Subject: Petrol-electric spraying drone

Hello,

We build small two-stroke engines and sell through farm-machinery dealers. Their customers spray terraces and small wet fields where tractors can't go, and are tired of swapping batteries. We want a petrol-electric multirotor crop sprayer, 100 a year.

It carries 20 litres (20 kg) of spray and should hover with a full tank on engine power alone. The on-board generator puts 7.4 kW on a 50 V supply. We want half an hour between refuels. If the engine stops, it needs two minutes of flight to land; if one motor fails, it must still come down under control.

It works from 3 m wide farm tracks, so no wider than that in flight. For the pickup it folds by hand, without tools, to 1.5 x 1.5 m and 0.8 m high. Two people lift it, so 40 kg at most with both tanks empty. It lands in 70 mm stubble.

Swath about 7 m, at least 2 l/min, with flat-fan tips colour-coded to ISO 10625. The filling opening should be 80 mm or more. It lives in chemical spray and dust at 0 to 40 °C and is hosed down daily. One control on the outside must shut off engine and electrics.

Dealers should be able to change a motor, an arm or a spray pump with hand tools.

Works cost should stay under €15,000, with little money tied up in tooling. We have turning, milling, grinding, gear cutting, sheet metal, welding and painting in house, and regular suppliers for castings, forgings, composites, plastic and rubber mouldings, heat treatment, plating and electronics.

Could you send us a design?

Regards,
Product manager

---

**What 7.4 kW can lift**

The supply gives 7,400 / 50 = 148 A. I budget 30.4 kg dry, 2.6 kg of fuel and 20 kg of spray: 53 kg, or 520 N in hover. Three load cases follow:

- Flight: 87 N a rotor in hover, 170 N at peak.
- Landing: 3 g on one skid.
- Engine out: hover on batteries.

**How many rotors fit on a 3 m track**

| Layout at 3.0 m span, 0.14 m between tips | Propeller | Total disc | Verdict |
|---|---|---|---|
| Four | 1.16 m | 4.2 m² | least power, but one dead motor means a crash |
| Six | 0.91 m | 3.9 m² | chosen |
| Eight | 0.73 m | 3.3 m² | 8 % more hover power than six, two more arms to fold |

With six, a dead motor's opposite can be shut down too; the other four then carry 520 / 4 = 130 N each.

I take the stock 32 inch propeller on a 950 mm radius. The span is 2 x (950 + 406) = 2,712 mm, and the tips clear by 138 mm. Ideal hover power is 0.72 kW a rotor; at 61 % overall efficiency the six take 7.1 kW, or 144 A at 49.2 V. That leaves 4 A, so mass matters everywhere.

**An engine that doesn't shake the aircraft**

At 8,100 rpm and 35 mm stroke, every 0.1 kg of piston in a single makes 0.1 x 0.0175 x 848² = 1.3 kN of shaking force, over twice the aircraft's weight. A flat twin with pins at 180° cancels this, leaving only a couple from the 20 mm cylinder offset.

Bore 47 gives 121 cm³. With a 90 % efficient generator the shaft must give 8.2 kW, a mean pressure of 5.0 bar, modest for a two-stroke. The generator sits directly on the crank. The engine is water-cooled, and its two radiators hang beside the front arms, 186 mm from the rotor axes, where the blades blow.

**Arms that lift pushes shut**

If the arms folded upward, lift would pull on the latch: 170 N x 0.5 m over the 46 mm from the hinge to the joint's far edge is 1.8 kN. I fold them down instead. The 8 mm pin lies 21 mm below the arm's axis, so lift presses the end faces together above it. The hand-turned union nut then holds only the arm's weight, about 200 N at rest and 600 N in a 3 g landing, and can be acetal if tests show that creep and vibration don't loosen it.

The fold pin stands 573 mm above the ground and the rotor 500 mm out from it, so a folded motor clears the floor by 19 mm, or 13 mm with the skids' foam squashed flat. Folded neighbours' blades overlap; parked 6° off level, all the same way, they pass over each other.

Root tubes are 40 x 1.2 mm. At the outer root block, 170 N x 730 mm / 1,378 mm³ = 90 MPa, against about 240 MPa yield; fatigue has still to be worked out.

**Spray, tank and landing gear**

Four nozzles hang under the two side and two rear rotors, 1.9 m apart at the widest. Four 015 tips give 4 x 0.59 = 2.4 l/min at 3 bar. Their rods pivot on friction joints and give way when knocked along the arm, though not across it. Forward flight knocks the side rods across, so they still need a breakaway.

The tank drains through a funnel to a sump. It rests on the gear's corners, and four posts through it carry the frame. In a 3 g landing each of two legs takes 840 N at 57 kg; at the lock-screw holes by the rails, bending is 840 N x 57.5 mm / 372 mm³ = 130 MPa. How the cross rails share the load between the legs above that is still to be tested.

**Drives**

| Axis | Needs | Has |
|---|---|---|
| Rotor | 3 N m in hover (estimate); at 57 kg on the 0.91 m propellers 3 x 57 / 53 x 0.91 / 0.81 = 3.6 | 3.5 N m rated, 7 peak at 73 A; 80 A controller. The 0.91 m propellers need a stronger motor |
| Crank, starting | 10 N m mean, 21 peak (estimates) | 8 N m at 10 A, 12 at 15 A; the spinning masses carry it over the peak |
| Throttle | spring torque not yet measured | 1 N m servo, 1:1 link |
| Spray pump | 1.2 l/min each | 5 l/min, 60 W |

In each motor the lower 6901 bearing takes the lift; the upper one has 0.1 mm to float.

**Making 100 a year without expensive tools**

The cost aim decides two things. Carbon would take 0.65 kg off the twelve arm tubes, but aluminium is cheaper to buy, saw and drill. The crankcase is milled, since casting tools would be spread over few engines.

| Pieces | Material | Process and what it asks |
|---|---|---|
| Centre plates | 6061-T6 | laser; flat, 2 and 1.5 mm |
| Arms, legs, skids, rails, rods | 6061-T6 tube | sawn, most of them drilled; bonded, pinched or screwed into fittings |
| Fittings, pods, crankcase | 6061-T6 | milled; room for cutters in corners |
| Motor base, bell, adapter | 6061-T6 | turned, then drilled and milled |
| Motor shaft, fold pin, guard spacers | stainless 303 | turned |
| Crank halves | 42CrMo4 | turned; seal tracks hardened, journals ground from run-out grooves |
| Centre web, conrods | 16MnCr5 | case-hardened, ground |
| Cylinders; pistons | 6061-T6; A356 | turned, milled; bores plated |
| Tanks | HDPE | rotomoulded; 3 mm walls, round corners |
| Cover | ASA | vacuum-formed; 3° and 8° draft |
| Pump brackets, fuel straps, silencer guards | 5052-H32 | laser and bend |
| Root collars, cable bushes | EPDM | moulded |

**Bought parts**

Frameless motors and generator, controllers, propellers, batteries, rectifier, starter, carburettor, ignition, radiators, pumps, nozzles and avionics are bought. Two 22.2 V, 8 Ah packs in series float on the bus.

**Leads and hoses**

Arm leads run inside the tubes, above the hinge tongue, and lie coiled in the root tube with 50 mm to spare where the fold takes 24. The main leads have a half twist so that their fields mostly cancel at the compass; what remains is to be tested. The side spray hoses bow 160 mm to the rear, to follow a knocked rod.

**Assembly and service**

1. Join the rails, seat the engine on its rubber buffers, screw on the silencer guards, and add legs and skids.
2. Screw in the posts and lower the tank over them.
3. Bolt on the centre frame, built with its arm roots and leads.
4. Pin on the arms; fit avionics, cover and, last, the propellers.

Four screws from below free a pod's lid and motor. An arm comes off at its pin once its leads, and any hoses on it, are undone. Pumps unscrew from outside.

**Check against the brief**

| Target | Verdict |
|---|---|
| 20 litres | missed; about 20 by outline, but only when filled up into the neck, and air trapped under the tank's top takes about 0.7 of it. The way to the filler must be raised by 5 mm and the tank enlarged |
| Full-tank hover on engine | missed: the pieces add up to about 34.5 kg, not 30.4, so 57 kg needs 161 A of 148; about 16 litres until mass comes off, less with leads, hoses and coolant. The 0.91 m propellers that a 3.0 m span allows must come in: 161 x 0.81 / 0.91 = 143 A, before those extras, but 149 A in 40 °C air, so weight must come off too. The longer arms' fold, the motors' torque and the weight still to be shed have to be worked out |
| 7.4 kW at 50 V | to be tested |
| Half an hour per fuel fill | to be tested; 2.6 kg at 4.1 kg/h is 38 min |
| Two minutes without engine | to be tested; 80 % of 8 Ah at 160 A is 2.4 min, and 2.1 min at 57 kg |
| One motor failed | to be tested; at 57 kg the other four need about 4.8 N m each, over their 3.5 rated, and how long they stand it has to be worked out |
| 3 m in flight | met, 2.71 m; 3.0 m, with nothing to spare, on the 0.91 m propellers |
| Folded 1.5 x 1.5 x 0.8 m | met with the 32 inch propellers, 1.25 x 1.36 x 0.71 m; still open with the longer arms |
| Folding by hand, no tools | met; the arms have no damper and must be held, and the propellers must first be turned to within about 2° of their parked angle (estimate). An arm let go can drop on a hand, so each hinge needs a friction brake that holds one and a half times the arm's weight: 1.5 x 200 N x 46 mm = 14 N m now, and about 16 if the longer arms keep the same hinge. Its grip when wet and worn has to be tested |
| 40 kg empty | to be weighed; 34.5 kg before leads, hoses and coolant |
| 70 mm stubble | met on firm ground, 83 mm under the air filter, 76 with the skids' foam flat and the engine's buffers sagging; open on wet fields, where skids sink: they must be wider or the legs longer |
| 7 m swath | to be tested |
| 2 l/min, ISO 10625 tips | met, 2.4 l/min; 015 is green, as drawn |
| 80 mm filling opening | met, 94 mm |
| 0 to 40 °C | to be tested; radiator size is the doubt |
| Spray, dust, hosing | to be tested; shut floor, foam-sealed cover, drained pods |
| One shut-off | open: a latching button opens ignition and battery switch, but sits at blade height inside the ring of rotors, out of safe reach while they turn. It must move, or a remote stop must open both |
| Hand-tool service | met: four screws for a motor, four for a pump, a clip and pin for an arm |
| €15,000 | not costed, nor are the moulds: prices and hours have to be added up; served by aluminium tube, milled cases and stock units |

Other weak spots:

- At the tightest press fit, the crank webs come close to yield (estimate, to be tested).
- Milled transfer ports aim the charge less well than cast ducts. If power or fuel use suffers too much, the cylinders must be cast.
- The silencers reach about 250 °C and would burn whoever touches them. Each has a sheet guard, 8 mm off its sides and, on stainless spacers, 11 mm off its lid, with slots for the downwash. Thread glue wouldn't last in the hot lid, so locking wire inserts hold the guard's screws. The engine foot is only 7 mm below, so the guard is cut away above it; there, toward the cylinder and at the tail pipe's rim the silencer stays bare and still needs shielding. How hot guard and silencer get has to be tested.
- Folded motors need a flat floor, and pickup beds are often ribbed. Longer legs have to be worked out; the folded height leaves 86 mm.

The model that follows still has the 32 inch propellers with their shorter arms and weaker motors, free-swinging hinges, a stop button among the blades and too much weight. It can't be released until all four, and the other open points above, are put right.

design.py (build123d, millimetres) builds the pieces and their assembly, and ends with product, the parts list, where each made piece names the folder of its shop programs. Its other words: bodies: what moves as one, the first standing still; joins: how the copies of a body hold; joints: a tree, each at 0 in the pose drawn; stops: copies that meet at the end of a range; loops: pins that close a linkage; couples: gears, screws, belts and cables; cables: drawn only; order: each copy with the way it comes from, and how far; show: about six seconds of the product at work; carries: the load of its use; yearly: how many are made in a year; spec: the ratings, loads, sizes and flows of such a product; drives: what moves each axis; tools: tool points with their payload; balances: it walks, flies, swims or balances. Part 1 of 5:

FILE: design.py
"""Petrol-electric crop sprayer with six rotors: 20 litres, a flat twin whose generator puts 7.4 kW on the bus."""
import math

from build123d import *


X, Y, Z = Vector(1, 0, 0), Vector(0, 1, 0), Vector(0, 0, 1)
SIDES = (1, -1)
PITCH = {3: 0.5, 4: 0.7, 5: 0.8, 6: 1, 8: 1.25, 10: 1.5}  # ISO coarse threads
CLEAR = {3: 3.4, 4: 4.5, 5: 5.5, 6: 6.6, 8: 9}  # ISO 273, medium
LEAD_IN = 0.5
RING_PRESS, JOURNAL_PRESS = 0.014, 0.008  # on the diameter: ball bearings in their bores (N7) and on their shafts (k5)
MAIN_SHRINK, NOSE_SHRINK, SEAL_PRESS = 0.035, 0.03, 0.03  # the crank's bearings are pressed into the case halves: tight to 90 C, and held by retaining compound above that
WEB_PRESS, GUDGEON_PRESS, NEEDLE_PLAY = 0.055, 0.03, 0.02  # webs and pistons are bored under size, the rods' eyes over; the pins are h5
PIN_PRESS, PEG_PRESS = 0.03, 0.02  # drive pins; ring pegs
BOND = 0.1  # play of a bonded tube, on the diameter

# Layout. Arm 1 points along +x, the others follow anticlockwise.
ARMS, ROTOR_R, ARM_Z = 6, 950, 594
SPRAY_ARMS, RADIATOR_ARMS = (0, 1, 2, 3), (5, 4)
BLADE_ANGLES = (88, 160, 20, 94, 150, 23)
PARK_ANGLE = 6
ARM_D, ROOT_WALL, ARM_WALL = 40, 1.2, 1

# Centre frame
PLATE_T, FLOOR_T, PLATE_GAP = 2, 1.5, 44
DECK, FRAME_LOW = PLATE_GAP / 2 + PLATE_T, ARM_Z - PLATE_GAP / 2 - FLOOR_T
PLATE_R, BLOCK_W, BLOCK_T, BLOCK_THREAD_L = 221, 60, 10, 12
BLOCK_RS, BLOCK_BOLT_Y = (135, 215), 25
WINDOW_D, WINDOW_R, PACK_WINDOW = 56, 128, (44, -104)  # in the top plate; the bottom plate is shut against the spray
FLOOR, COVER_SEAL, COVER_SEAL_T = (229.5, 218), (223, 209), 3  # the bottom plate, and the inside of the foam ring on it: to the arms, and between them
TAIL_W, TAIL_END, RIB_X, RIB_T, RIB_START, RIB_STEP, RIB_TOPS, RIB_SCREW_YS = 150, 350, 64, 8, 168, 204, (-6, -12), (176, 196)
GROMMET_Y, GROMMET, LEAD_GROMMET = 185, (35, 28, 42, 2.2), (18, 14, 23, 2)  # hole, bore, flange, its thickness
GROMMETS, LEAD_GROMMETS = ((-32, GROMMET_Y), (12, GROMMET_Y)), {"right pump": (122, 66), "left pump": (-122, 66), "radar": (128, -72), "coolant": (-12, 130)}
CLINCH_HOLE, STANDOFF_HOLE, STANDOFF_H, BOARD_T = 5.4, 4.2, 8, 1.6
POWER_BOARD, GOVERNOR, GOVERNOR_Y, BOARD_EDGE, BOARD_CORNER, BOARD_HOLE = (160, 120), (84, 80), 54, 5, 3, 3.2
ARM_PLUGS = [(80, 0, 0), (48, 60, 90), (-48, 60, 90), (-80, 0, 180), (-48, -60, 270), (48, -60, 270)]  # on the power board's edge: x, y, the way they face
SIGNAL_PLUG, BUS_TERMINAL, LUG_PITCH, FEED_PLUG_X, PUMP_PLUG_Y, HUB_PLUG_Y = 17.5, (10, 50), 16, 29, 36, -34
GOVERNOR_PLUGS = {"feed": -26, "coolant": -13.4, "starter": -0.7, "ignition": 10.8, "servo": 19.5, "Hall": 28.6}  # along its rear edge
COMMAND_PLUGS = {"command": -14, "switch": 12, "stop": 26}  # along its front edge
BATTERY, BATTERY_X, STRAP_W, STRAP_T = (62, 165, 50), 85, 25, 1.5
PACK_PLUG, PACK_SOCKET, PACK_PLUG_Z, PACK_POLE_X = (36, 20, 22), (30, 14, 8), 35, 8
PILLAR_H, PILLAR_AT = 80, (55, 165)
POST_D, POST_RELIEF, POST_STUD_L, POST_THREAD_L, SPACER_D, SPACER_BORE = 14, (6.2, 2.65), 15, 14, 12, 7
POST_FLATS = (12, 8)  # across, long

# Cover
COVER_T, SKIRT_LOW, LEDGE_Z, COVER_DRAFT = 1.3, -20, 31, 3
SKIRT_R, SKIRT_FLAT = 227, 213  # at the ledge: to the faces round the arms, and to those between
HOOD_FLAT, HOOD_CORNER, HOOD_DRAFT, HOOD_EDGE = 196, 60, 8, 8
COVER_TOP = DECK + PILLAR_H + COVER_T
DOME_D, DOME_H = 96, 15
FLUTES, FLUTE_PITCH, FLUTE_R, FLUTE_DEPTH = 5, 24, 14, 2
NOTCH_W, NOTCH_TOP, RIB_SLOT = 42, 21, (9, -5.5)  # slot: width, top
BUTTON_ANGLE, BUTTON_Z, BUTTON_D, BUTTON_L, BUTTON_TRAVEL = 30, 72, 16, 32, 4  # the stop button, on the hood's rear right face
COLLAR_R, COLLAR_D, COLLAR_L = 230, 51, 12

# Arm fold; x counts from the two stop faces
FOLD_R, ROOT_R, FOLD_ANGLE = 493, 122, 90
PIVOT_X, PIVOT_Z, PIVOT_D, EYE_R = -43, -21, 8, 9
SOCKET_END, SOCKET_STEP, SOCKET_FLOOR, SOCKET_D = -108, -66, -58, 45
KNUCKLE_D, KNUCKLE_BORE, SOCKET_STOP, KEEL_END, KEEL_Z = 50, 40, (37, 3), -20, -31
NOSE_L, TONGUE_W, FORK_W = 13, 22, 22.2
TONGUE_TOP, TONGUE_LOW, TONGUE_HEEL, TONGUE_NECK, DOWEL_X, DOWEL_D = -4, -21, -32, -16, -96, 5
LOCK_THREAD, LOCK_PITCH, LOCK_TURNS, LOCK_RELIEF = KNUCKLE_D, 1.5, 9, (47.7, 3.15)
LOCK_TRAVEL = LOCK_TURNS * LOCK_PITCH
PLUG_L, PLUG_D, PLUG_FLANGE_D, PLUG_FLOOR, PLUG_WAY, PLUG_WAY_Z = 71, 45, 48, 5, 18, 6.5
SLEEVE_RING, SLEEVE_RING_X, BUSH_BORE, BUSH_L, BUSH_FLANGE = (43, 1.5), 30, 16, 12, (21, 1.5)
COIL_START, COIL_R, COIL_PITCH, COIL_TURNS = 185, 13, 90, 2  # the leads lie coiled in the root tube: 50 spare, where the fold takes 24
SLEEVE_D, SLEEVE_END, SLEEVE_FLUTES, SLEEVE_FLUTE_D = 59, 50, 12, 12

# Motor pod; x counts from the rotor's axis, z from the arm's
POD_D, POD_WALL, POD_LOW, POD_TOP, POD_SCREW_R, POD_BOSS_R = 94, 2, -14, 11, 40, 4.5
NECK_W, NECK_X, GRIP_END, GRIP_FLOOR, GRIP_D, NECK_WAY = 60, -53, -107, -57, 45, 18
EAR_H, PINCH_XS, PINCH_Y, PINCH_SEAT, SLIT_W, SLIT_END = 14, (-99, -82), 25.5, 5, 1.5, -70
GRIP_SCREW_X = -64
LID_D, LID_LOW, LID_FLOOR, LID_CHAMFER, SPIGOT_H = 92, -21, 3, 1.5, 1.5
LID_DRAIN_D, LID_DRAIN_R, LID_DRAIN_ANGLES = CLEAR[4], 40, (-90, 0, 90)  # let out the water that comes in through the motor
SPIGOT_RELIEF = 0.3  # under the motor's spigot, so that it seats on the pod's rim alone
SINK_X, SINK, SINK_SCREW_X, SINK_SCREW_Y = -37, (30, 44, 8), -33, 16
SINK_GROOVE_YS, SINK_GROOVE = [(k - 1.5) * 5.5 for k in range(4)], (3, 5)
ESC = (52, 36, 17)

# Motor: outrunner with 24 slots and 28 poles
BELL_D, BELL_LOW, BELL_TOP, BELL_T, MAGNET_SEAT, MAGNET_TOP = 108, 24.5, 53, 4, 104, 43.5
BASE_D, BASE_TOP, BASE_FLOOR, BASE_BOSS_TOP, HUB_D, HUB_SHOULDER, HUB_TOP = 104, 24, 14, 21, 36, 28, 44
BASE_WINDOW_D, BASE_WINDOW_R = 16, 32
STATOR_D, STATOR_H, SLOTS, POLES = 96, 14, 24, 28
MOTOR_BEARING = (12, 24, 6, 15.8)  # 6901: bore, outside, width, inner ring
SHAFT_D, SHAFT_TOP, SHAFT_COLLAR, SHAFT_THREADS = MOTOR_BEARING[0], 79, 15, (10, 13)
VENTS, VENT_Z, VENT_H, VENT_CUTTER, SPOKES = 12, 45.5, 3, 20, 6
ADAPTER_H, ADAPTER_DS, DRIVE_PIN_R, DRIVE_PIN = 12, (42, 50), 14, (4, 20)
ADAPTER_POCKET, ADAPTER_POCKET_ANGLES = (11, 10), (60, 120)  # drilled from below, on the pins' circle
PROP_HUB_D, PROP_HUB_H, PROP_WASHER_T, END_WASHER_T = 44, 15, 4, 2
# 32 x 11 inch blade: radius, chord, thickness, pitch angle, height
BLADE = [(12, 28, 10, 8, 7.5), (45, 42, 10, 18, 8), (80, 62, 8, 23, 9), (120, 70, 7, 19, 10), (180, 64, 5.5, 14, 10.5),
         (260, 50, 4, 10, 11), (340, 35, 3, 8, 11.5), (388, 22, 2.2, 7, 12), (406, 9, 1.6, 7, 12.5)]
FOIL = [(-0.5, -0.1), (-0.2, 0.3), (0.15, 0.5), (0.42, 0.25), (0.5, -0.1), (0.4, -0.38), (0.1, -0.42), (-0.2, -0.34), (-0.5, -0.24)]  # in chords and thicknesses

# Drop rods; z counts from the rod's pivot
ROD_PIVOT_Z, CLEVIS_D, CLEVIS_EAR, CLEVIS_SHOULDER, CLEVIS_SCREW_Y = -37, 22, 7, 8, 6.5
ROD_SWING = 82  # toward the centre, so that the rod lies under its own arm and the nozzle clears the lock sleeve
KNUCKLE_TOP = round(CLEVIS_SHOULDER * math.cos(math.radians(ROD_SWING)) - CLEVIS_D / 2 * math.sin(math.radians(ROD_SWING)), 1)
ROD_TONGUE, CLEVIS_GAP, WAVE_GAP, WAVE_SEAT, ROD_FLANGE, ROD_D, ROD_WALL, ROD_L = 6, 6.2, 0.6, 9.2, 3, 12, 1, 368
ROD_TOP, ROD_X = KNUCKLE_TOP - ROD_FLANGE, (ROD_TONGUE - CLEVIS_GAP) / 2
FERRULE_D, FERRULE_L, ROD_SPIGOT_L, NOZZLE_L = 15, 11, 20, 60

LEG_D, SKID_D, RAIL_D, GEAR_WALL, RAIL_WALL, LEG_ANGLE = 22, 20, 18, 1.5, 1, 21.5
CORNER_X, CORNER_Z, LEG_Y, RAIL_Z, RAIL_Y = 146, 441, 125, 162, 80
SKID_L, FOAM_D, FOAM_L = 840, 32, 230
SKID_BORE, SKID_MOUTH = SKID_D - 2 * GEAR_WALL, 17.8  # its open ends are countersunk
CORNER_W, CORNER_ARM, CORNER_LEG, CORNER_EDGE, TOP_TUBE_GAP, LEG_GAP, LEG_SCREW, CORNER_THREAD_L = 28, 28, 46, 6, 8, 12, 30, 17
SKID_TEE, RAIL_TEE, CROSS_TEE = (SKID_D, LEG_D, 28, 45), (LEG_D, RAIL_D, 32, 31), (RAIL_D, RAIL_D, 24, 42)  # through, branch, length, reach
TEE_WALL, TEE_FLOOR, LOCK_SCREW = 3, 2, 3
RAIL_CLAMP, RAIL_CLAMP_TOP, RAIL_CLAMP_LOW, RAIL_PINCH_Z, FOOT_SCREW_ZS = (12, 24), 28, -24, -15, (15, 23.5)  # its top leaves the buffer room to sag
HANGER_T, HANGER_DROP, HANGER_X, RADAR_X, RECTIFIER_X, IGNITION_X = 8, 15, 27, 147, 34, -34
SIN, COS, TAN = (f(math.radians(LEG_ANGLE)) for f in (math.sin, math.cos, math.tan))
SKID_Z = FOAM_D / 2
SKID_X, RAIL_X = (CORNER_X + (CORNER_Z - z) * TAN for z in (SKID_Z, RAIL_Z))
TANK_LOW = CORNER_Z + CORNER_W / 2
POST_L = FRAME_LOW - TANK_LOW

# Spray tank; z counts from its flat underside
TANK, TANK_CORNER, TANK_BILGE, TANK_EDGE, TANK_WALL = (486, 410, 105), 100, 50, 14, 3
BROW, BROW_Y, BROW_ZS, RECESS_X, RECESS_Y, RECESS_Z = (188, 160), -250, (4, 100), 131, -172, 83
TANK_BLEND, FILLER_BILGE, FUNNEL_CORNER, BEAD_YS = 4, 42, 60, (-70, 0, 70)
FILLER_Y, FILLER_D, FILLER_LOW, FILLER_SHOULDER, FILLER_TOP, FILLER_THREAD, FILLER_PITCH = -280, 114, 8, 173, 192, 108, 3
FUNNEL_R, FUNNEL_W, FUNNEL_DEPTH, FUNNEL_END_R, SUMP_D, SUMP_DEPTH, OUTLET_D = 168, 190, 62, 38, 56, 93, 12
POST_HOLE, POST_MOUTH, CAP_D, CAP_H, CAP_T, CAP_GASKET_T = 22, 26, 120, 23, 3, 1.5  # the posts' tunnels allow for 1 % of shrinkage
PAD_D, PAD_T, CAP_SQUEEZE = 46, 12, 0.3  # the pads are squeezed to 10.5
CHANNEL_W, CHANNEL_Y, OUTLET_Z, METER_Y = 104, 164, -14, (20, 72)  # a way for the cables down its back, and the flow meter
NECK_L, NECK_WALL, NECK_SPIGOT = FILLER_TOP - FILLER_SHOULDER, 7, (2, 3)  # the threaded necks are spin-welded on

# Fuel tank, pumps and radiators
FUEL_TANK, FUEL_Y, FUEL_EDGE, FUEL_GAP, FUEL_PAD_T = (325, 110, 116), 272, 20, 4.2, 5
FUEL_NECK_D, FUEL_NECK_H, FUEL_OUTLET_D, FUEL_GAUGE, FUEL_GAUGE_X = 44, 34, 8, (16, 70, 6), 15
FUEL_SHOULDER = FUEL_NECK_H - NECK_L
FUEL_STRAP_W, FUEL_STRAP_T, FUEL_STRAP_EAR, FUEL_STRAP_BEND = 20, 1.5, 20, 3
RECTIFIER, IGNITION = (60, 66, 38), (44, 56, 30)  # behind the spray tank's funnel
PUMP_X, PUMP_Y, PUMP_Z, PUMP_FOOT_T, PUMP_HOLES, PUMP_PORTS, PUMP_AXIS = 252, 75, 463, 7, (14, 32), (19, 60), (31, 8)
BRACKET_W, BRACKET_T, BRACKET_BEND, BRACKET_IN, BRACKET_SCREW_X, BRACKET_SCREW_Y = 60, 2, 3, 155, 165, 17
RADIATOR, RADIATOR_HEADER, RADIATOR_PORT, RADIATOR_BOLT, EXPANSION_TANK = (136, 170, 26), 18, (-59, 24), 45, (-50, 32, 34)
RADIATOR_R, RADIATOR_OUT, RADIATOR_TOP, RADIATOR_TURN = 798, 107, -29, 45  # beside the arm, where the blades blow
BOOM_T, BOOM_H, BOOM_RING_D, BOOM_EAR, BOOM_PINCH_Y = 10, 10, 47, (35, 14), -29.5
HOSE_D, TIE_L, TIE_Z, BARB_Z, BARB_L, UNION_D, UNION_L = 8, 8.5, -140, 10, 30, 15, 10
HOSE_BOW = 160  # the side rods' hoses bow to the rear, and reach a rod that is knocked outward
TIE_W, TUBE_TIE_XS, LEG_TIE, BUNDLE_TIE, BUNDLE_AT, BUNDLE_TURN = 4, (38, 108), 92, (12, 12), (284, -179, 530), 19  # on the front top tube, on the rear left leg, round the coolant hoses

# Engine: two-stroke flat twin. Sizes along a cylinder count from the crank's axis, those along the crank from the case's joint.
ENGINE_Z, BORE, STROKE, CONROD_L, CYLINDER_Y, CRANK_ANGLE = 264, 47, 35, 62, 10, 50
CASE_W, CASE_H, CASE_L, CASE_CHAMFER, CHAMBER_D, CHAMBER_L = 76, 86, 54, 8, 66, 29.5
CASE_SCREW_AT, CASE_DOWEL_AT, CASE_NOSE_D, FRONT_NOSE, REAR_NOSE = (19, 35), (28, -35), 44, 88, 61
CASE_POCKET, CASE_POCKET_Z, CASE_POCKET_DEPTHS = (26, 15, 6.5), 32.5, (21, 16)  # above and below the nose, shut by the bearer
MAIN_BEARING, NOSE_BEARING, SEAL = (20, 42, 12, 27), (17, 35, 10, 22.8), (17, 30, 7)  # 6004 and 6003, both C3; DIN 3760
BEARING_Y, NOSE_BEARING_Y, END_FLOAT, BEARING_STOP_D, SEAL_STOP_D = CHAMBER_L + 0.5, 69, 0.05, 36, 27
BIG_END, SMALL_END = (16, 22, 12, 12), (12, 16, 13, 14)  # needle cages: bore, outside, width, needles
EYE_WALLS, OIL_SLOT, OIL_HOLE_D = (3, 2.5), (11, 3), 3
WEB_D, WEB_IN, WEB_OUT, MID_WEB, PIN_ROOT, CONROD_W, CONROD_SHANK = 63, 16.5, 28.5, (56, 32, 7), 0.5, 12, 9
ROTOR_TAPER, ROTOR_SEAT, KEY, KEY_AT, KEYWAY_FLOOR, STUD_END, STARTER_STUB = 1 / 5, (88.5, 109.5), (5, 16), 99, 4.5, 126, (12, 80)
STARTER_FLATS, STUB_PLAY, CLUTCH_D, CLUTCH_ENDS = 10, 0.05, 25.9, (2, 21.9)  # the starter's clutch slides on to two flats
WHEEL_RUN_OUT = (2, 0.3)  # wide, deep: at the shoulders of the crank's ground journals
DECK_X, SPIGOT_D, MOUTH_FLOOR, HEAD_BOLT_R = CASE_W / 2, 58, 25, 37
BARREL_D, PORT_BELT_D, PORT_BELT, JACKET_D, LAND_TOP, LINER_D, LINER_TOP = 66, 82, (62, 86), 64, 92, 54, 104
O_RING_X, TRANSFER_D, TRANSFER_R, TRANSFER_TOP, TRANSFER_ANGLES = 89, 16, 19.7, 76, (98, 144)  # open transfer ports in the half away from the exhaust; cast ducts would aim better
O_RING_GROOVE, CHAMBER_DS, WATER_SPOT, HEAD_BOLT_SPOT = (60.8, 2.65), (16, 38), 17, 12
EXHAUST_X, EXHAUST_FACE, EXHAUST_PORT, EXHAUST_SCREW = 75, 33, (12, 22), 17
HEAD_D, HEAD_GASKET_T, DOME_START, HEAD_TOP, HEAD_DOME_R, HEAD_BOLT_SEAT = 85, 0.5, 112, 141, 33, 118
PLUG_SEAT, PLUG_REACH, PLUG_WELL, WATER_X, WATER_FACE = 121, 9.5, 26, 97.5, 41
FINS, FIN_PITCH, FIN_GAP, FIN_FLOOR = 8, 8, 3, 123
CROWN, SKIRT, RING_Z, RING_H, PISTON_FORK, PISTON_BOSS_W = 24, 12.5, 19.5, 1.5, 14, 19
SKIRT_PLAY, BELT_PLAY, LAND_PLAY = 0.14, 0.27, 0.4  # cold, before the bore's plating takes 0.05: the piston tapers, as it runs hotter toward the crown
RING_PEG, PEG_END, PIN_CLIP = (2.5, 6), 22.6, (12.5, 1.1, 1)  # clip: groove, its width, ring
MOUNT_X, MOUNT_Z, BEARER_T, BUFFER, FOOT_D, FOOT_CHAMFER, HALL_AT = 86, 208, 8, (30, 30), 36, 1.5, (55.5, -41.5)
TRIGGER, TRIGGER_R, SPARK_ADVANCE, HUB_DOWEL = (4, 5), 69.5, 28, (3, 8)
DIMPLE, DIMPLE_R, DIMPLE_ANGLES = (5, 1), 66, (210, 227)  # drilled to balance the rotor
CUP_D, CUP_Y, CUP_L, CUP_T, CUP_SEAT, CUP_SEAT_L = 146, 66, 40, 4, 140, 28
HUB_FLANGE_D, HUB_BOSS_D, HUB_SCREW_R, HUB_FLANGE_T, GENERATOR_HUB_L = 48, 28, 19, 4, 28
HUB_SCREW, HUB_SCREW_COUNT = 5, 6  # class 10.9 at 8 N m: they clamp the cup, which is the flywheel
INLET_D, INTAKE_SCREW, REED_H, CARB, CARB_SPIGOT, CARB_FLANGE_T = 26, (-11, 32), 22, (46, 44, 58), (54, 20), 5
THROTTLE_Z, THROTTLE_ARM, THROTTLE_IDLE, THROTTLE_TRAVEL, SERVO_X, LEVER_Y = -95, 16, -127.5, 75, 48, 38
SERVO, SERVO_HOLES, SERVO_OFFSET, SERVO_PLATE_T, SERVO_PLATE_SCREW = (40, 20, 37), (24.5, 5), 10, 3, (-15, 10)
SILENCER, SILENCER_X, HEADER, SILENCER_WALL, SILENCER_LID_T, TAIL_PIPE_X = (102, 62, 48), 21, (20, 48, 41), 2, 3, 48
SILENCER_FLANGE_T, SILENCER_WELL_D, TAIL_PIPE, FILTER_D, STARTER_FLANGE_T = 8, 9, (22, 18, 16), 118, 5
GUARD_T, GUARD_GAP, GUARD_BACK, GUARD_FRONT, GUARD_BEND, GUARD_RELIEF = 1, 8, 11, 43, 3, 5  # gaps to the silencer's sides and to its lid
GUARD_SCREW, GUARD_BOSS, GUARD_SPACER_D, GUARD_NOTCH, GUARD_SLOTS, GUARD_SLOT = (40, 20), (9, 9), 7, 40, 13, (4, 8)  # slot: width, pitch

INTAKE_SCREWS = [(s * INTAKE_SCREW[0], s * INTAKE_SCREW[1]) for s in SIDES]
BLOCK_BOLTS = [(r, s * BLOCK_BOLT_Y) for r in BLOCK_RS for s in SIDES]
FUEL_STRAP_SCREW = FUEL_TANK[1] / 2 + FUEL_STRAP_T + 12


def four(x, y):
    return [(a * x, b * y) for a in SIDES for b in SIDES]


def polar(r, degrees):
    return r * math.cos(math.radians(degrees)), r * math.sin(math.radians(degrees))


def ring_of(r, count, start=0):
    return [polar(r, start + 360 / count * k) for k in range(count)]


def swung(point, degrees):
    v = Vector(*point).rotate(Axis.Z, degrees)
    return v.X, v.Y


POD_SCREWS, HEAD_BOLTS = (ring_of(r, 4, 45) for r in (POD_SCREW_R, HEAD_BOLT_R))
HUB_SCREWS = ring_of(HUB_SCREW_R, HUB_SCREW_COUNT, 180 / HUB_SCREW_COUNT)
TRANSFERS = [polar(TRANSFER_R, s * angle) for angle in TRANSFER_ANGLES for s in SIDES]
POSTS, PILLARS = four(CORNER_X, LEG_Y), four(*PILLAR_AT)
ROOT_BOLTS = [swung(p, 360 / ARMS * k) for k in range(ARMS) for p in BLOCK_BOLTS]
POWER_HOLES, GOVERNOR_HOLES = (four(w / 2 - BOARD_EDGE, h / 2 - BOARD_EDGE) for w, h in (POWER_BOARD, GOVERNOR))
BRACKET_SCREWS = [(x, PUMP_Y + y) for x, y in four(BRACKET_SCREW_X, BRACKET_SCREW_Y)]
PUMP_SCREWS = [(y, PUMP_AXIS[1] + z) for y, z in four(*PUMP_HOLES)]
FUEL_STRAP_SCREWS = [(x, FUEL_Y + y) for x, y in four(RIB_X, FUEL_STRAP_SCREW)]
RIB_SCREWS = [(s * RIB_X, y) for y in RIB_SCREW_YS for s in SIDES]  # from above; the first two from below as well
BOOM_SCREW_YS = [RADIATOR_OUT + s * math.hypot(RADIATOR_BOLT, RADIATOR_BOLT) for s in SIDES]
GUARD_SCREWS = [(SILENCER_X + x, y) for x, y in four(*GUARD_SCREW)]


# Sketches and holes that many pieces share

def outline(points, plane=Plane.XZ):
    """A closed sketch. A third number in a point is the radius of the arc that leads to it."""
    with BuildSketch(plane) as sketch:
        with BuildLine():
            for a, b in zip(points, [*points[1:], points[0]]):
                RadiusArc(a[:2], b[:2], b[2]) if len(b) > 2 else Line(a[:2], b[:2])
        make_face()
    return sketch.sketch


def band(inside, outside, low, high):
    """The section of a plain ring, for revolving."""
    return [(inside / 2, low), (outside / 2, low), (outside / 2, high), (inside / 2, high)]


def rounded(w, h, r, z=0, at=(0, 0)):
    with BuildSketch(Plane.XY.offset(z)) as sketch:
        with Locations(at):
            RectangleRounded(w, h, r)
    return sketch.sketch


def place(at, z=Z, x=None):
    return Plane(Vector(*at), x_dir=x, z_dir=z).location


def boss(at, way, d, length, mode=Mode.ADD):
    with Locations(place(at, way)):
        Cylinder(d / 2, length, align=(Align.CENTER, Align.CENTER, Align.MIN), mode=mode)


def drill(at, way, d, depth):
    boss(at, way, d, depth, Mode.SUBTRACT)


def countersink(at, way, d, to):
    with Locations(place(at, way)):
        Cone(d / 2, to / 2, (d - to) / 2, align=(Align.CENTER, Align.CENTER, Align.MIN), mode=Mode.SUBTRACT)


def seat(at, way, d, depth):
    """A bore with its lead-in."""
    drill(at, way, d, depth)
    countersink(at, way, d + 2 * LEAD_IN, d)


def tapped(at, way, d, depth):
    """A blind thread, with the tap drill two pitches deeper."""
    drill(at, way, d, depth)
    drill(at, way, d - PITCH[d], depth + 2 * PITCH[d])


def block(x0, x1, y0, y1, z0, z1, mode=Mode.ADD):
    with Locations(((x0 + x1) / 2, (y0 + y1) / 2, (z0 + z1) / 2)):
        Box(abs(x1 - x0), abs(y1 - y0), abs(z1 - z0), mode=mode)


def blend(body, shape, r, mode=Mode.ADD):
    """Adds a shape, or takes it away, and rounds the edges that this makes."""
    before = body.part
    add(shape, mode=mode)
    if r:
        fillet(new_edges(before, shape, combined=body.part), r)


def turned(section):
    with BuildPart() as piece:
        revolve(outline(section), Axis.Z)
    return piece.part


def tube(d, wall, length, holes=()):
    """Along z. holes: (z, the side that they are drilled from, diameter)."""
    with BuildPart() as piece:
        revolve(outline(band(d - 2 * wall, d, 0, length)), Axis.Z)
        for z, side, size in holes:
            drill((0, 0, z), side, size, d)
    return piece.part


def bossed_pocket(d, z, blend=4.2):
    """The round room of a motor pod, with a boss at each of its four screws."""
    r, reach = d / 2 - blend, POD_BOSS_R + blend
    spread = math.degrees(math.acos((r ** 2 + POD_SCREW_R ** 2 - reach ** 2) / (2 * r * POD_SCREW_R)))
    points = []
    for angle in range(45, 360, 90):
        centre = Vector(polar(POD_SCREW_R, angle))
        before, after = (centre + (Vector(polar(r, angle + s * spread)) - centre) * (POD_BOSS_R / reach) for s in (-1, 1))
        points += [(*polar(d / 2, angle - spread), -d / 2), (before.X, before.Y, -blend), (*polar(POD_SCREW_R - POD_BOSS_R, angle), POD_BOSS_R),
                   (after.X, after.Y, POD_BOSS_R), (*polar(d / 2, angle + spread), -blend)]
    return outline(points, Plane.XY.offset(z))


# Centre frame

def hexagon(corner, flat, z=0):
    """A hexagon whose corners are cut off square to the arms."""
    half = (flat - corner * math.cos(math.radians(30))) * 2
    return outline([swung((corner, s * half), 360 / ARMS * k) for k in range(ARMS) for s in (-1, 1)], Plane.XY.offset(z))


def plate_holes():
    with BuildSketch() as sketch:
        with Locations(*ROOT_BOLTS):
            Circle(CLEAR[4] / 2)
        with Locations(*POSTS):
            Circle(CLEAR[6] / 2)
    return sketch.sketch


def make_top_plate():
    with BuildPart() as plate:
        extrude(hexagon(PLATE_R, PLATE_R * math.cos(math.radians(30)) + BLOCK_W / 4), PLATE_T)
        with BuildSketch():
            add(plate_holes())
            with Locations(*ring_of(WINDOW_R, ARMS, -30)[:-1]):
                Circle(WINDOW_D / 2)
            with Locations((0, PACK_WINDOW[1])):
                Circle(PACK_WINDOW[0] / 2)
            with Locations(*PILLARS, *RIB_SCREWS):
                Circle(CLEAR[4] / 2)
            with Locations((0, GOVERNOR_Y)), Locations(*GOVERNOR_HOLES):
                Circle(STANDOFF_HOLE / 2)
            with Locations(*[(s * BATTERY_X + t * (BATTERY[0] + STRAP_T) / 2, 0) for s in SIDES for t in SIDES]):
                SlotOverall(STRAP_W + 1.2, STRAP_T + 0.5, rotation=90)
        extrude(amount=PLATE_T, mode=Mode.SUBTRACT)
    return plate.part


def make_bottom_plate():
    with BuildPart() as plate:
        with BuildSketch() as plan:
            add(hexagon(*FLOOR))
            add(rounded(TAIL_W, TAIL_END - RIB_START, 6, at=(0, (TAIL_END + RIB_START) / 2)))  # the tail, over the fuel tank
            fillet([v for v in plan.vertices() if math.dist((abs(v.X), v.Y), (TAIL_W / 2, FLOOR[1])) < 0.01], 6)
        extrude(amount=FLOOR_T)
        with BuildSketch():
            add(plate_holes())
            with Locations(*GROMMETS):
                Circle(GROMMET[0] / 2)
            with Locations(*LEAD_GROMMETS.values()):
                Circle(LEAD_GROMMET[0] / 2)
            with Locations((0, FUEL_Y)):
                Circle(FUEL_NECK_D / 2 + 3)
            with Locations(*POWER_HOLES):
                Circle(STANDOFF_HOLE / 2)
            with Locations(*BRACKET_SCREWS):
                Circle(CLINCH_HOLE / 2)
            with Locations(*FUEL_STRAP_SCREWS, *RIB_SCREWS[:2]):
                Circle(CLEAR[4] / 2)
        extrude(amount=FLOOR_T, mode=Mode.SUBTRACT)
    return plate.part


def make_tail_rib():
    """Screwed between both plates, it reaches out over the fuel tank and takes its strap."""
    h, end, seal = PLATE_GAP / 2, TAIL_END - 2, (FLOOR[1] + COVER_SEAL[1]) / 2
    side = [(RIB_START, -h), (end, -h), (end, RIB_TOPS[1]), (FLOOR[1], RIB_TOPS[0]), (RIB_STEP + 7, RIB_TOPS[0]), (RIB_STEP, RIB_TOPS[0] + 7, 7), (RIB_STEP, h), (RIB_START, h)]
    with BuildPart() as rib:
        extrude(outline(side, Plane.YZ), RIB_T / 2, both=True)
        drill((-RIB_T, seal, -h - 9.2), X, 24, 2 * RIB_T)  # the cover's seal passes under it
        for y in RIB_SCREW_YS:
            tapped((0, y, h), -Z, 4, BLOCK_THREAD_L)
        for y in (RIB_SCREW_YS[0], FUEL_Y - FUEL_STRAP_SCREW):
            tapped((0, y, -h), Z, 4, BLOCK_THREAD_L)
        drill((0, FUEL_Y + FUEL_STRAP_SCREW, -h), Z, 4, PLATE_GAP)
    return rib.part


def make_cover_seal():
    with BuildPart() as seal:
        extrude(hexagon(*FLOOR), COVER_SEAL_T)
        extrude(hexagon(*COVER_SEAL), COVER_SEAL_T, mode=Mode.SUBTRACT)
    return seal.part


def make_root_block():
    """Bonded on the root tube, which a screw clocks and places. Each plate has its own screws, so the top plate lifts off while the arms stay."""
    with BuildPart() as root:
        Box(BLOCK_T, BLOCK_W, PLATE_GAP)
        seat((BLOCK_T / 2, 0, 0), -X, ARM_D + BOND, BLOCK_T)
        for y, z in four(BLOCK_BOLT_Y, PLATE_GAP / 2):
            tapped((0, y, z), Z * -math.copysign(1, z), 4, BLOCK_THREAD_L)
        drill((0, 0, 0), Y, LOCK_SCREW, BLOCK_W)
    return root.part


POST = [(0, -POST_STUD_L), (3.2, -POST_STUD_L), (4, 0.8 - POST_STUD_L), (4, -POST_RELIEF[1]), (POST_RELIEF[0] / 2, -POST_RELIEF[1]), (POST_RELIEF[0] / 2, 0), (POST_D / 2, 0),
        (POST_D / 2, POST_L - LEAD_IN), (POST_D / 2 - LEAD_IN, POST_L), (0, POST_L)]


def make_post():
    with BuildPart() as post:
        revolve(outline(POST), Axis.Z)  # an M8 stud below
        tapped((0, 0, POST_L), -Z, 6, POST_THREAD_L)
        for s in SIDES:
            block(s * POST_FLATS[0] / 2, s * POST_D, -POST_D, POST_D, POST_L - POST_FLATS[1], POST_L, Mode.SUBTRACT)
    return post.part


SPACER = band(SPACER_BORE, SPACER_D, 0, PLATE_GAP)


def make_plate_spacer():
    return turned(SPACER)


def make_board(size, holes):
    with BuildPart() as board:
        extrude(rounded(*size, BOARD_CORNER), BOARD_T)
        for x, y in holes:
            drill((x, y, 0), Z, BOARD_HOLE, BOARD_T)
    return board.part


def make_power_board():
    return make_board(POWER_BOARD, POWER_HOLES)


def make_governor_board():
    return make_board(GOVERNOR, GOVERNOR_HOLES)


def cover_body(inset, low=SKIRT_LOW):
    """The cover as a solid, less inset all round: skirt, ledge, hood with its flutes, antenna dome."""
    lean, rake = math.tan(math.radians(COVER_DRAFT)), math.tan(math.radians(HOOD_DRAFT))
    ledge, top = LEDGE_Z - inset, COVER_TOP - inset
    with BuildPart() as skirt:
        grow = (LEDGE_Z - low) * lean - inset
        with BuildSketch(Plane.XY.offset(low)) as foot:
            add(hexagon(SKIRT_R + grow, SKIRT_FLAT + grow))
            fillet(foot.vertices(), 14 + grow)
        extrude(amount=ledge - low, taper=COVER_DRAFT)
        fillet(skirt.faces().sort_by(Axis.Z)[-1].edges(), 4 - inset)
    with BuildPart() as flutes:
        up = Vector(0, rake, 1).normalized()
        for k in range(FLUTES):
            foot_at = Vector((k - (FLUTES - 1) / 2) * FLUTE_PITCH, -HOOD_FLAT - FLUTE_R + FLUTE_DEPTH, LEDGE_Z)
            with Locations(place(foot_at + up * (FLUTE_R + 4), up, Y.cross(up))):
                add(turned([(0, -FLUTE_R - inset), (FLUTE_R + inset, 0, -FLUTE_R - inset), (FLUTE_R + inset, 100), (0, 100)]))
    with BuildPart() as body:
        grow = 10 * rake - inset
        with BuildSketch(Plane.XY.offset(LEDGE_Z - 10)) as foot:
            RegularPolygon(HOOD_FLAT + grow, ARMS, major_radius=False)
            fillet(foot.vertices(), HOOD_CORNER + grow)
        extrude(amount=top - LEDGE_Z + 10, taper=HOOD_DRAFT)
        fillet(body.faces().sort_by(Axis.Z)[-1].edges(), HOOD_EDGE - inset)
        blend(body, skirt.part, 2 + inset)
        add(flutes.part, mode=Mode.SUBTRACT)
        radius = (DOME_D ** 2 / 4 + DOME_H ** 2) / (2 * DOME_H)
        centre, edge = COVER_TOP + DOME_H - radius, DOME_D / 2 + 4
        revolve(outline([(0, top - 10), (edge, top - 10), (edge, centre + math.sqrt((radius - inset) ** 2 - edge ** 2)), (0, centre + radius - inset, inset - radius)]), Axis.Z)
    return body.part


BUTTON_WAY = Vector(*polar(1, BUTTON_ANGLE), math.tan(math.radians(HOOD_DRAFT))).normalized()
BUTTON_SEAT = Vector(*polar(HOOD_FLAT - (BUTTON_Z - LEDGE_Z) * math.tan(math.radians(HOOD_DRAFT)), BUTTON_ANGLE), BUTTON_Z)


def make_cover():
    with BuildPart() as cover:
        add(cover_body(0))
        add(cover_body(COVER_T, SKIRT_LOW - 1), mode=Mode.SUBTRACT)
        with Locations((0, 0, NOTCH_TOP - 30)), PolarLocations(SKIRT_R, ARMS):
            Box(16, NOTCH_W, 60, mode=Mode.SUBTRACT)
        for s in SIDES:
            block(s * RIB_X - RIB_SLOT[0] / 2, s * RIB_X + RIB_SLOT[0] / 2, SKIRT_FLAT - 8, SKIRT_FLAT + 8, SKIRT_LOW - 1, RIB_SLOT[1], Mode.SUBTRACT)
        drill(BUTTON_SEAT + BUTTON_WAY, -BUTTON_WAY, BUTTON_D + 0.5, 5)
        for x, y in PILLARS:
            drill((x, y, COVER_TOP), -Z, 5, 5)
    return cover.part


def make_root_collar():
    with BuildPart() as collar:
        extrude(rounded(COLLAR_D + 2, COLLAR_D + 2, 9), 3)
        revolve(outline([(0, 3), (COLLAR_D / 2, 3), (COLLAR_D / 2 - 0.5, COLLAR_L - 2), (COLLAR_D / 2 - 2.5, COLLAR_L), (0, COLLAR_L)]), Axis.Z)
        drill((0, 0, 0), Z, ARM_D - 1, COLLAR_L)
    return collar.part


# Arms

ROOT_TUBE_L, ARM_TUBE_L = FOLD_R + SOCKET_FLOOR - ROOT_R, ROTOR_R + GRIP_FLOOR - FOLD_R - PLUG_FLOOR
LOCK_HOLE, HANGER_HOLE = LOCK_SCREW + 0.2, 4.2
PLUG_SCREW_X = SLEEVE_END + LOCK_TRAVEL + 2.8  # its head stops the open sleeve
# Each tube's holes are drilled in one jig; with their screws they set the fold level and the rotor upright
ROOT_TUBE_HOLES = [(FOLD_R + DOWEL_X - ROOT_R, s * X, DOWEL_D + 0.1) for s in SIDES] + [(r - ROOT_R, X, LOCK_HOLE) for r in BLOCK_RS]
ARM_TUBE_HOLES = [(PLUG_SCREW_X - PLUG_FLOOR, -Y, LOCK_HOLE)] + [(ARM_TUBE_L + GRIP_SCREW_X - GRIP_FLOOR, s * X, LOCK_HOLE) for s in SIDES]


def make_root_tube():
    return tube(ARM_D, ROOT_WALL, ROOT_TUBE_L, ROOT_TUBE_HOLES)


def make_arm_tube():
    return tube(ARM_D, ARM_WALL, ARM_TUBE_L, ARM_TUBE_HOLES)


FORK_RELIEFS = [(PIVOT_X - EYE_R + 2, s * (FORK_W / 2 - 2)) for s in SIDES]


def make_fold_socket():
    r = KNUCKLE_D / 2
    with BuildPart() as socket:
        boss((SOCKET_END, 0, 0), X, SOCKET_D, SOCKET_STEP - SOCKET_END)
        boss((SOCKET_STEP, 0, 0), X, KNUCKLE_D, -NOSE_L - LOCK_RELIEF[1] - SOCKET_STEP)
        boss((-NOSE_L, 0, 0), -X, *LOCK_RELIEF)
        boss((-NOSE_L, 0, 0), X, LOCK_THREAD, NOSE_L)  # M50 x 1.5
        chamfer(socket.faces().sort_by(Axis.X)[-1].edges(), LEAD_IN)
        keel = [(SOCKET_STEP, 0), (SOCKET_STEP, -r - 1), (PIVOT_X - EYE_R - 4, KEEL_Z), (PIVOT_X + EYE_R, KEEL_Z), (KEEL_END, -r - 1), (KEEL_END, 0)]
        extrude(outline(keel), r, both=True)
        seat((SOCKET_END, 0, 0), X, ARM_D + BOND, SOCKET_FLOOR - SOCKET_END)
        drill((SOCKET_FLOOR, 0, 0), X, *SOCKET_STOP)
        drill((0, 0, 0), -X, KNUCKLE_BORE, -SOCKET_FLOOR - SOCKET_STOP[1])
        block(PIVOT_X - EYE_R, 0, -FORK_W / 2, FORK_W / 2, KEEL_Z, 0, Mode.SUBTRACT)  # its end wall stops the folded arm
        for x, y in FORK_RELIEFS:
            drill((x, y, KEEL_Z), Z, 6, -KEEL_Z)
        seat((PIVOT_X, r, PIVOT_Z), -Y, PIVOT_D, KNUCKLE_D)
        drill((DOWEL_X, r, 0), -Y, DOWEL_D, KNUCKLE_D)
    return socket.part


RING_GROOVE = (SLEEVE_RING_X - 1, SLEEVE_RING_X + 1)
PLUG_BARREL = [(PLUG_FLANGE_D / 2, 0), (PLUG_FLANGE_D / 2, PLUG_FLOOR), (PLUG_D / 2, PLUG_FLOOR), (PLUG_D / 2, RING_GROOVE[0]), *[(SLEEVE_RING[0] / 2, x) for x in RING_GROOVE],
               (PLUG_D / 2, RING_GROOVE[1]), (PLUG_D / 2, PLUG_L - 1), (PLUG_D / 2 - 1, PLUG_L),
               ((ARM_D + BOND) / 2 + LEAD_IN, PLUG_L), ((ARM_D + BOND) / 2, PLUG_L - LEAD_IN), ((ARM_D + BOND) / 2, PLUG_FLOOR), (0, PLUG_FLOOR)]


def make_fold_plug():
    low, eye = PIVOT_Z - EYE_R, EYE_R - 0.2
    with BuildPart() as plug:
        revolve(outline([(x, r) for r, x in [(0, 0), *PLUG_BARREL]]), Axis.X)
        with BuildSketch(Plane.XZ) as tongue:
            add(outline([(0, TONGUE_TOP), (-12, TONGUE_TOP), (PIVOT_X, PIVOT_Z + eye), (PIVOT_X - eye, PIVOT_Z, -eye), (PIVOT_X, low, -EYE_R),
                         (TONGUE_HEEL, low), (TONGUE_NECK, TONGUE_LOW), (0, TONGUE_LOW)], Plane.XY))
            fillet([v for v in tongue.vertices() if abs(v.X - TONGUE_NECK) < 0.01], 10)
        extrude(amount=TONGUE_W / 2, both=True)
        seat((PIVOT_X, TONGUE_W / 2, PIVOT_Z), -Y, PIVOT_D, TONGUE_W)
        drill((0, 0, PLUG_WAY_Z), X, PLUG_WAY, PLUG_FLOOR)  # for the motor's leads
        drill((PLUG_SCREW_X, 0, 0), -Z, LOCK_SCREW, PLUG_D)
    return plug.part


CABLE_BUSH = [(BUSH_BORE / 2 + 1, 0), (BUSH_FLANGE[0] / 2, 0), (BUSH_FLANGE[0] / 2, BUSH_FLANGE[1]), ((PLUG_WAY - BOND) / 2, BUSH_FLANGE[1]),
              ((PLUG_WAY - BOND) / 2, BUSH_FLANGE[1] + BUSH_L), (BUSH_BORE / 2, BUSH_FLANGE[1] + BUSH_L), (BUSH_BORE / 2, 1)]


def make_cable_bush():
    return turned(CABLE_BUSH)


PIN_R, CLIP_AT, CLIP_GROOVE = PIVOT_D / 2 - 0.02, KNUCKLE_D + 0.1, (6, 0.8)
FOLD_PIN = [(0, -2.5), (5.5, -2.5), (6, -2), (6, 0), (PIN_R, 0), (PIN_R, CLIP_AT), (CLIP_GROOVE[0] / 2, CLIP_AT), (CLIP_GROOVE[0] / 2, CLIP_AT + CLIP_GROOVE[1]),
            (PIN_R, CLIP_AT + CLIP_GROOVE[1]), (PIN_R, CLIP_AT + 2.4), (PIN_R - LEAD_IN, CLIP_AT + 2.9), (0, CLIP_AT + 2.9)]  # groove for DIN 6799 6


def make_fold_pin():
    return turned(FOLD_PIN)


SLEEVE_BORE, SLEEVE_CORE, SLEEVE_THREAD_END = PLUG_D + 0.4, round(LOCK_THREAD / 2 - 0.541 * LOCK_PITCH, 2), 2
LOCK_SLEEVE = [(LOCK_THREAD / 2, -NOSE_L), (27, -NOSE_L), (SLEEVE_D / 2, 10), (SLEEVE_D / 2, SLEEVE_END - 10), (26, SLEEVE_END), (SLEEVE_BORE / 2, SLEEVE_END),
               (SLEEVE_BORE / 2, PLUG_FLOOR + 0.3), (SLEEVE_BORE / 2 + 0.3, PLUG_FLOOR), (SLEEVE_CORE, PLUG_FLOOR), (SLEEVE_CORE, SLEEVE_THREAD_END), (LOCK_THREAD / 2, SLEEVE_THREAD_END)]
SLEEVE_FLUTE_R = SLEEVE_D / 2 + SLEEVE_FLUTE_D / 2 - 2


def make_lock_sleeve():
    """A union nut: it screws on to the socket's nose and draws the plug's flange against it."""
    with BuildPart() as sleeve:
        revolve(outline(LOCK_SLEEVE), Axis.Z)  # M50 x 1.5 inside
        for x, y in ring_of(SLEEVE_FLUTE_R, SLEEVE_FLUTES):
            drill((x, y, -NOSE_L), Z, SLEEVE_FLUTE_D, SLEEVE_END + NOSE_L)
    return sleeve.part

def make_motor_mount():
    room = POD_D - 2 * POD_WALL
    with BuildPart() as mount:
        with BuildSketch(Plane.XY.offset(POD_LOW)) as plan:
            Circle(POD_D / 2)
            with Locations((NECK_X / 2, 0)):
                Rectangle(-NECK_X, NECK_W)
            fillet([v for v in plan.vertices() if NECK_X + 1 < v.X < -1 and abs(abs(v.Y) - NECK_W / 2) < 0.01], 10)
        extrude(amount=POD_TOP - POD_LOW)
        r, corner = GRIP_D / 2, Vector(NECK_W / 2, EAR_H / 2)
        touch = math.degrees(math.atan2(corner.Y, corner.X) + math.acos(r / corner.length))
        y, z = polar(r, touch)
        grip = [(corner.X, -corner.Y), (corner.X, corner.Y), (y, z), (-y, z, -r), (-corner.X, corner.Y), (-corner.X, -corner.Y), (-y, -z), (y, -z, -r)]
        extrude(outline(grip, Plane.YZ.offset(GRIP_END)), NECK_X - GRIP_END, dir=X)
        extrude(bossed_pocket(room, POD_LOW), POD_TOP - POD_LOW, mode=Mode.SUBTRACT)
        drill((0, 0, POD_TOP), -Z, room, SPIGOT_H + SPIGOT_RELIEF)
        seat((GRIP_END, 0, 0), X, ARM_D, GRIP_FLOOR - GRIP_END)
        drill((GRIP_FLOOR, 0, (POD_TOP + POD_LOW) / 2), X, NECK_WAY, 20)
        block(GRIP_END, SLIT_END, -NECK_W, NECK_W, -SLIT_W / 2, SLIT_W / 2, Mode.SUBTRACT)
        for x in PINCH_XS:
            for s in SIDES:
                drill((x, s * PINCH_Y, PINCH_SEAT), Z, 8, GRIP_D)
                drill((x, s * PINCH_Y, 0), Z, CLEAR[4], PINCH_SEAT)
                drill((x, s * PINCH_Y, 0), -Z, 4, GRIP_D)
        for x, y in POD_SCREWS:
            drill((x, y, POD_LOW), Z, CLEAR[4], POD_TOP - POD_LOW)
        drill((GRIP_SCREW_X, -NECK_W / 2, 0), Y, LOCK_SCREW, NECK_W)
    return mount.part


LID_SCREWS = [(SINK_SCREW_X, s * SINK_SCREW_Y) for s in SIDES] + [(s * CLEVIS_SCREW_Y, 0) for s in SIDES]


def make_pod_lid():
    with BuildPart() as lid:
        boss((0, 0, LID_LOW), Z, LID_D, POD_LOW - LID_LOW)
        chamfer(lid.faces().sort_by(Axis.Z)[0].edges(), LID_CHAMFER)
        extrude(bossed_pocket(LID_D - 2 * POD_WALL, LID_LOW + LID_FLOOR), POD_LOW - LID_LOW, mode=Mode.SUBTRACT)
        for x, y in POD_SCREWS:
            drill((x, y, LID_LOW), Z, CLEAR[4], POD_LOW - LID_LOW)
        for x, y in LID_SCREWS:
            drill((x, y, LID_LOW), Z, CLEAR[3], LID_FLOOR)
            countersink((x, y, LID_LOW + LID_FLOOR), -Z, 6.72, CLEAR[3])
        for angle in LID_DRAIN_ANGLES:
            drill((*polar(LID_DRAIN_R, angle), LID_LOW), Z, LID_DRAIN_D, LID_FLOOR)
    return lid.part


def make_heat_sink():
    with BuildPart() as sink:
        extrude(rounded(SINK[0], SINK[1], 4, -SINK[2]), SINK[2])
        for y in SINK_GROOVE_YS:
            block(-SINK[0], SINK[0], y - SINK_GROOVE[0] / 2, y + SINK_GROOVE[0] / 2, -SINK[2], SINK_GROOVE[1] - SINK[2], Mode.SUBTRACT)
        for s in SIDES:
            drill((SINK_SCREW_X - SINK_X, s * SINK_SCREW_Y, 0), -Z, 3, SINK[2])
    return sink.part


def make_radiator_boom():
    """Pinched on the arm tube."""
    top, end = RADIATOR_TOP + BOOM_H, BOOM_SCREW_YS[0] + 6
    with BuildPart() as boom:
        with BuildSketch(Plane.YZ) as side:
            Circle(BOOM_RING_D / 2)
            with Locations((-BOOM_EAR[0] / 2, 0)):
                Rectangle(*BOOM_EAR)
            Polygon((0, 0), (-BOOM_RING_D / 2 * math.cos(math.radians(60)), -BOOM_RING_D / 2 * math.sin(math.radians(60))), (3, RADIATOR_TOP), (end, RADIATOR_TOP), (end, top),
                    (30, top), (20, 0), align=None)
            fillet([v for v in side.vertices() if 0 < v.X < 31 and top - 0.01 < v.Y < 0], 8)
            fillet([v for v in side.vertices() if -BOOM_RING_D / 2 < v.X < 0 and abs(abs(v.Y) - BOOM_EAR[1] / 2) < 0.01], 3.2)
        extrude(amount=BOOM_T / 2, both=True)
        seat((BOOM_T / 2, 0, 0), -X, ARM_D, BOOM_T)
        block(-BOOM_T, BOOM_T, -ARM_D, 0, -SLIT_W / 2, SLIT_W / 2, Mode.SUBTRACT)
        drill((0, BOOM_PINCH_Y, 0), Z, CLEAR[4], ARM_D)
        drill((0, BOOM_PINCH_Y, 0), -Z, 4, ARM_D)
        for y in BOOM_SCREW_YS:
            drill((0, y, RADIATOR_TOP), Z, CLEAR[4], BOOM_H)
    return boom.part


# Motors and propellers

SEAT_R, SEAT_H, BASE_LOW = (MOTOR_BEARING[1] - RING_PRESS) / 2, MOTOR_BEARING[2], POD_TOP - SPIGOT_H
MOTOR_BASE = [(SEAT_R + LEAD_IN, BASE_LOW), (POD_D / 2 - POD_WALL - 0.1 - LEAD_IN, BASE_LOW), (POD_D / 2 - POD_WALL - 0.1, BASE_LOW + LEAD_IN),
              (POD_D / 2 - POD_WALL - 0.1, POD_TOP), (POD_D / 2, POD_TOP), (BASE_D / 2, BASE_TOP), (HUB_D / 2 + 2, BASE_TOP), (HUB_D / 2 + 2, HUB_SHOULDER),
              (HUB_D / 2, HUB_SHOULDER), (HUB_D / 2, HUB_TOP - LEAD_IN), (HUB_D / 2 - LEAD_IN, HUB_TOP), (SEAT_R + LEAD_IN, HUB_TOP), (SEAT_R, HUB_TOP - LEAD_IN),
              (SEAT_R, HUB_TOP - SEAT_H - 0.1), (10.5, HUB_TOP - SEAT_H - 0.1), (10.5, POD_TOP + SEAT_H), (SEAT_R, POD_TOP + SEAT_H), (SEAT_R, BASE_LOW + LEAD_IN)]  # the lower bearing takes the lift; the upper one has 0.1 to float


def make_motor_base():
    room = POD_D - 2 * POD_WALL
    with BuildPart() as base:
        revolve(outline(MOTOR_BASE), Axis.Z)
        with BuildSketch(Plane.XY.offset(BASE_FLOOR - 1)):
            add(bossed_pocket(room, 0))
            Circle(HUB_D / 2 + 2, mode=Mode.SUBTRACT)
        extrude(amount=BASE_TOP, mode=Mode.SUBTRACT)
        revolve(outline(band(HUB_D + 4, room + 8, BASE_BOSS_TOP, BASE_TOP)), Axis.Z, mode=Mode.SUBTRACT)
        for x, y in ring_of(BASE_WINDOW_R, 4):
            drill((x, y, BASE_LOW), Z, BASE_WINDOW_D, BASE_FLOOR - BASE_LOW)
        for x, y in POD_SCREWS:
            drill((x, y, BASE_LOW), Z, 4, BASE_TOP - BASE_LOW)
    return base.part


MOTOR_BELL = [(MAGNET_SEAT / 2 + LEAD_IN, BELL_LOW), (BELL_D / 2, BELL_LOW), (BELL_D / 2, BELL_TOP - 1), (BELL_D / 2 - 1, BELL_TOP), (SHAFT_D / 2, BELL_TOP),
              (SHAFT_D / 2, BELL_TOP - BELL_T + LEAD_IN), (SHAFT_D / 2 + LEAD_IN, BELL_TOP - BELL_T), (MAGNET_SEAT / 2 - 0.5, BELL_TOP - BELL_T),
              (MAGNET_SEAT / 2 - 0.5, MAGNET_TOP), (MAGNET_SEAT / 2, MAGNET_TOP), (MAGNET_SEAT / 2, BELL_LOW + LEAD_IN)]
VENT_R = BELL_D / 2 + VENT_CUTTER / 2 - 5


def make_motor_bell():
    with BuildPart() as bell:
        revolve(outline(MOTOR_BELL), Axis.Z)
        with BuildSketch(Plane.XY.offset(BELL_TOP - BELL_T)) as windows:
            Circle(47)
            Circle(24, mode=Mode.SUBTRACT)
            with PolarLocations(35, SPOKES):
                Rectangle(40, 9, mode=Mode.SUBTRACT)
            fillet(windows.vertices(), 4.5)
        extrude(amount=BELL_T, mode=Mode.SUBTRACT)
        for x, y in ring_of(VENT_R, VENTS):
            drill((x, y, VENT_Z), Z, VENT_CUTTER, VENT_H)
        for s in SIDES:
            drill((s * DRIVE_PIN_R, 0, BELL_TOP), -Z, DRIVE_PIN[0] + 0.1, BELL_T)
    return bell.part


SHAFT_LOW, SHAFT_SEAT_R = POD_TOP + 0.3, (SHAFT_D + JOURNAL_PRESS) / 2
MOTOR_SHAFT = [(0, SHAFT_LOW), (SHAFT_D / 2 - LEAD_IN, SHAFT_LOW), (SHAFT_SEAT_R, SHAFT_LOW + LEAD_IN), (SHAFT_SEAT_R, HUB_TOP), (SHAFT_COLLAR / 2, HUB_TOP),
               (SHAFT_COLLAR / 2, BELL_TOP - BELL_T), (SHAFT_D / 2 + 0.02, BELL_TOP - BELL_T), (SHAFT_D / 2 + 0.02, BELL_TOP - 0.5), (SHAFT_D / 2 - 0.02, BELL_TOP),
               (SHAFT_D / 2 - 0.02, SHAFT_TOP - LEAD_IN), (SHAFT_D / 2 - 0.02 - LEAD_IN, SHAFT_TOP), (0, SHAFT_TOP)]


def make_motor_shaft():
    with BuildPart() as shaft:
        revolve(outline(MOTOR_SHAFT), Axis.Z)
        tapped((0, 0, SHAFT_LOW), Z, 5, SHAFT_THREADS[0])
        tapped((0, 0, SHAFT_TOP), -Z, 6, SHAFT_THREADS[1])
    return shaft.part


BEARING_SPACER = band(SHAFT_D + 0.1, SHAFT_COLLAR, 0, HUB_TOP - POD_TOP - 2 * SEAT_H)
END_WASHER = band(CLEAR[5], SHAFT_COLLAR, 0, END_WASHER_T)
PROP_WASHER = [(CLEAR[6] / 2, 0), (14, 0), (14, 1.5), (8, PROP_WASHER_T), (CLEAR[6] / 2, PROP_WASHER_T)]
PROP_ADAPTER = [(SHAFT_D / 2 + LEAD_IN, 0), (ADAPTER_DS[0] / 2, 0), (ADAPTER_DS[0] / 2, 3), (ADAPTER_DS[1] / 2, ADAPTER_H - 1.5), (ADAPTER_DS[1] / 2, ADAPTER_H),
                (SHAFT_D / 2, ADAPTER_H), (SHAFT_D / 2, LEAD_IN)]


def make_bearing_spacer():
    """Between the inner rings: the end screw clamps washer, rings, spacer and collar, and no balls."""
    return turned(BEARING_SPACER)


def make_end_washer():
    return turned(END_WASHER)


def make_prop_washer():
    return turned(PROP_WASHER)


def make_prop_adapter():
    with BuildPart() as adapter:
        revolve(outline(PROP_ADAPTER), Axis.Z)
        for s in SIDES:
            drill((s * DRIVE_PIN_R, 0, 0), Z, DRIVE_PIN[0] - PIN_PRESS, ADAPTER_H)
            for angle in ADAPTER_POCKET_ANGLES:
                drill((*polar(DRIVE_PIN_R, s * angle), 0), Z, *ADAPTER_POCKET)
    return adapter.part


def wound_stator(bore, yoke_d, d, height, teeth, coil_w, overhang):
    """Laminations with a coil round each tooth, from z = 0."""
    with BuildPart() as stator:
        with BuildSketch():
            Circle(d / 2)
            Circle(d / 2 - 2, mode=Mode.SUBTRACT)
            with PolarLocations(d / 2, teeth, 180 / teeth):
                Rectangle(8, 2, mode=Mode.SUBTRACT)
            Circle(yoke_d / 2)
            Circle(bore / 2, mode=Mode.SUBTRACT)
        extrude(amount=height)
        with Locations((0, 0, height / 2)), PolarLocations((yoke_d + d) / 4 - 1.2, teeth):
            Box((d - yoke_d) / 2 - 0.6, coil_w, height + 2 * overhang)
    return stator.part


def magnet_ring(d, bore, height, poles):
    with BuildPart() as ring:
        with BuildSketch():
            Circle(d / 2)
            Circle(bore / 2, mode=Mode.SUBTRACT)
            with PolarLocations(bore / 2, poles):
                Rectangle(4, 2, mode=Mode.SUBTRACT)
        extrude(amount=height)
    return ring.part


def make_motor_stator():
    return wound_stator(HUB_D + 0.04, 68, STATOR_D, STATOR_H, SLOTS, 7.5, 3)


def make_motor_magnets():
    return magnet_ring(MAGNET_SEAT - 0.06, STATOR_D + 1, STATOR_H + 3, POLES)
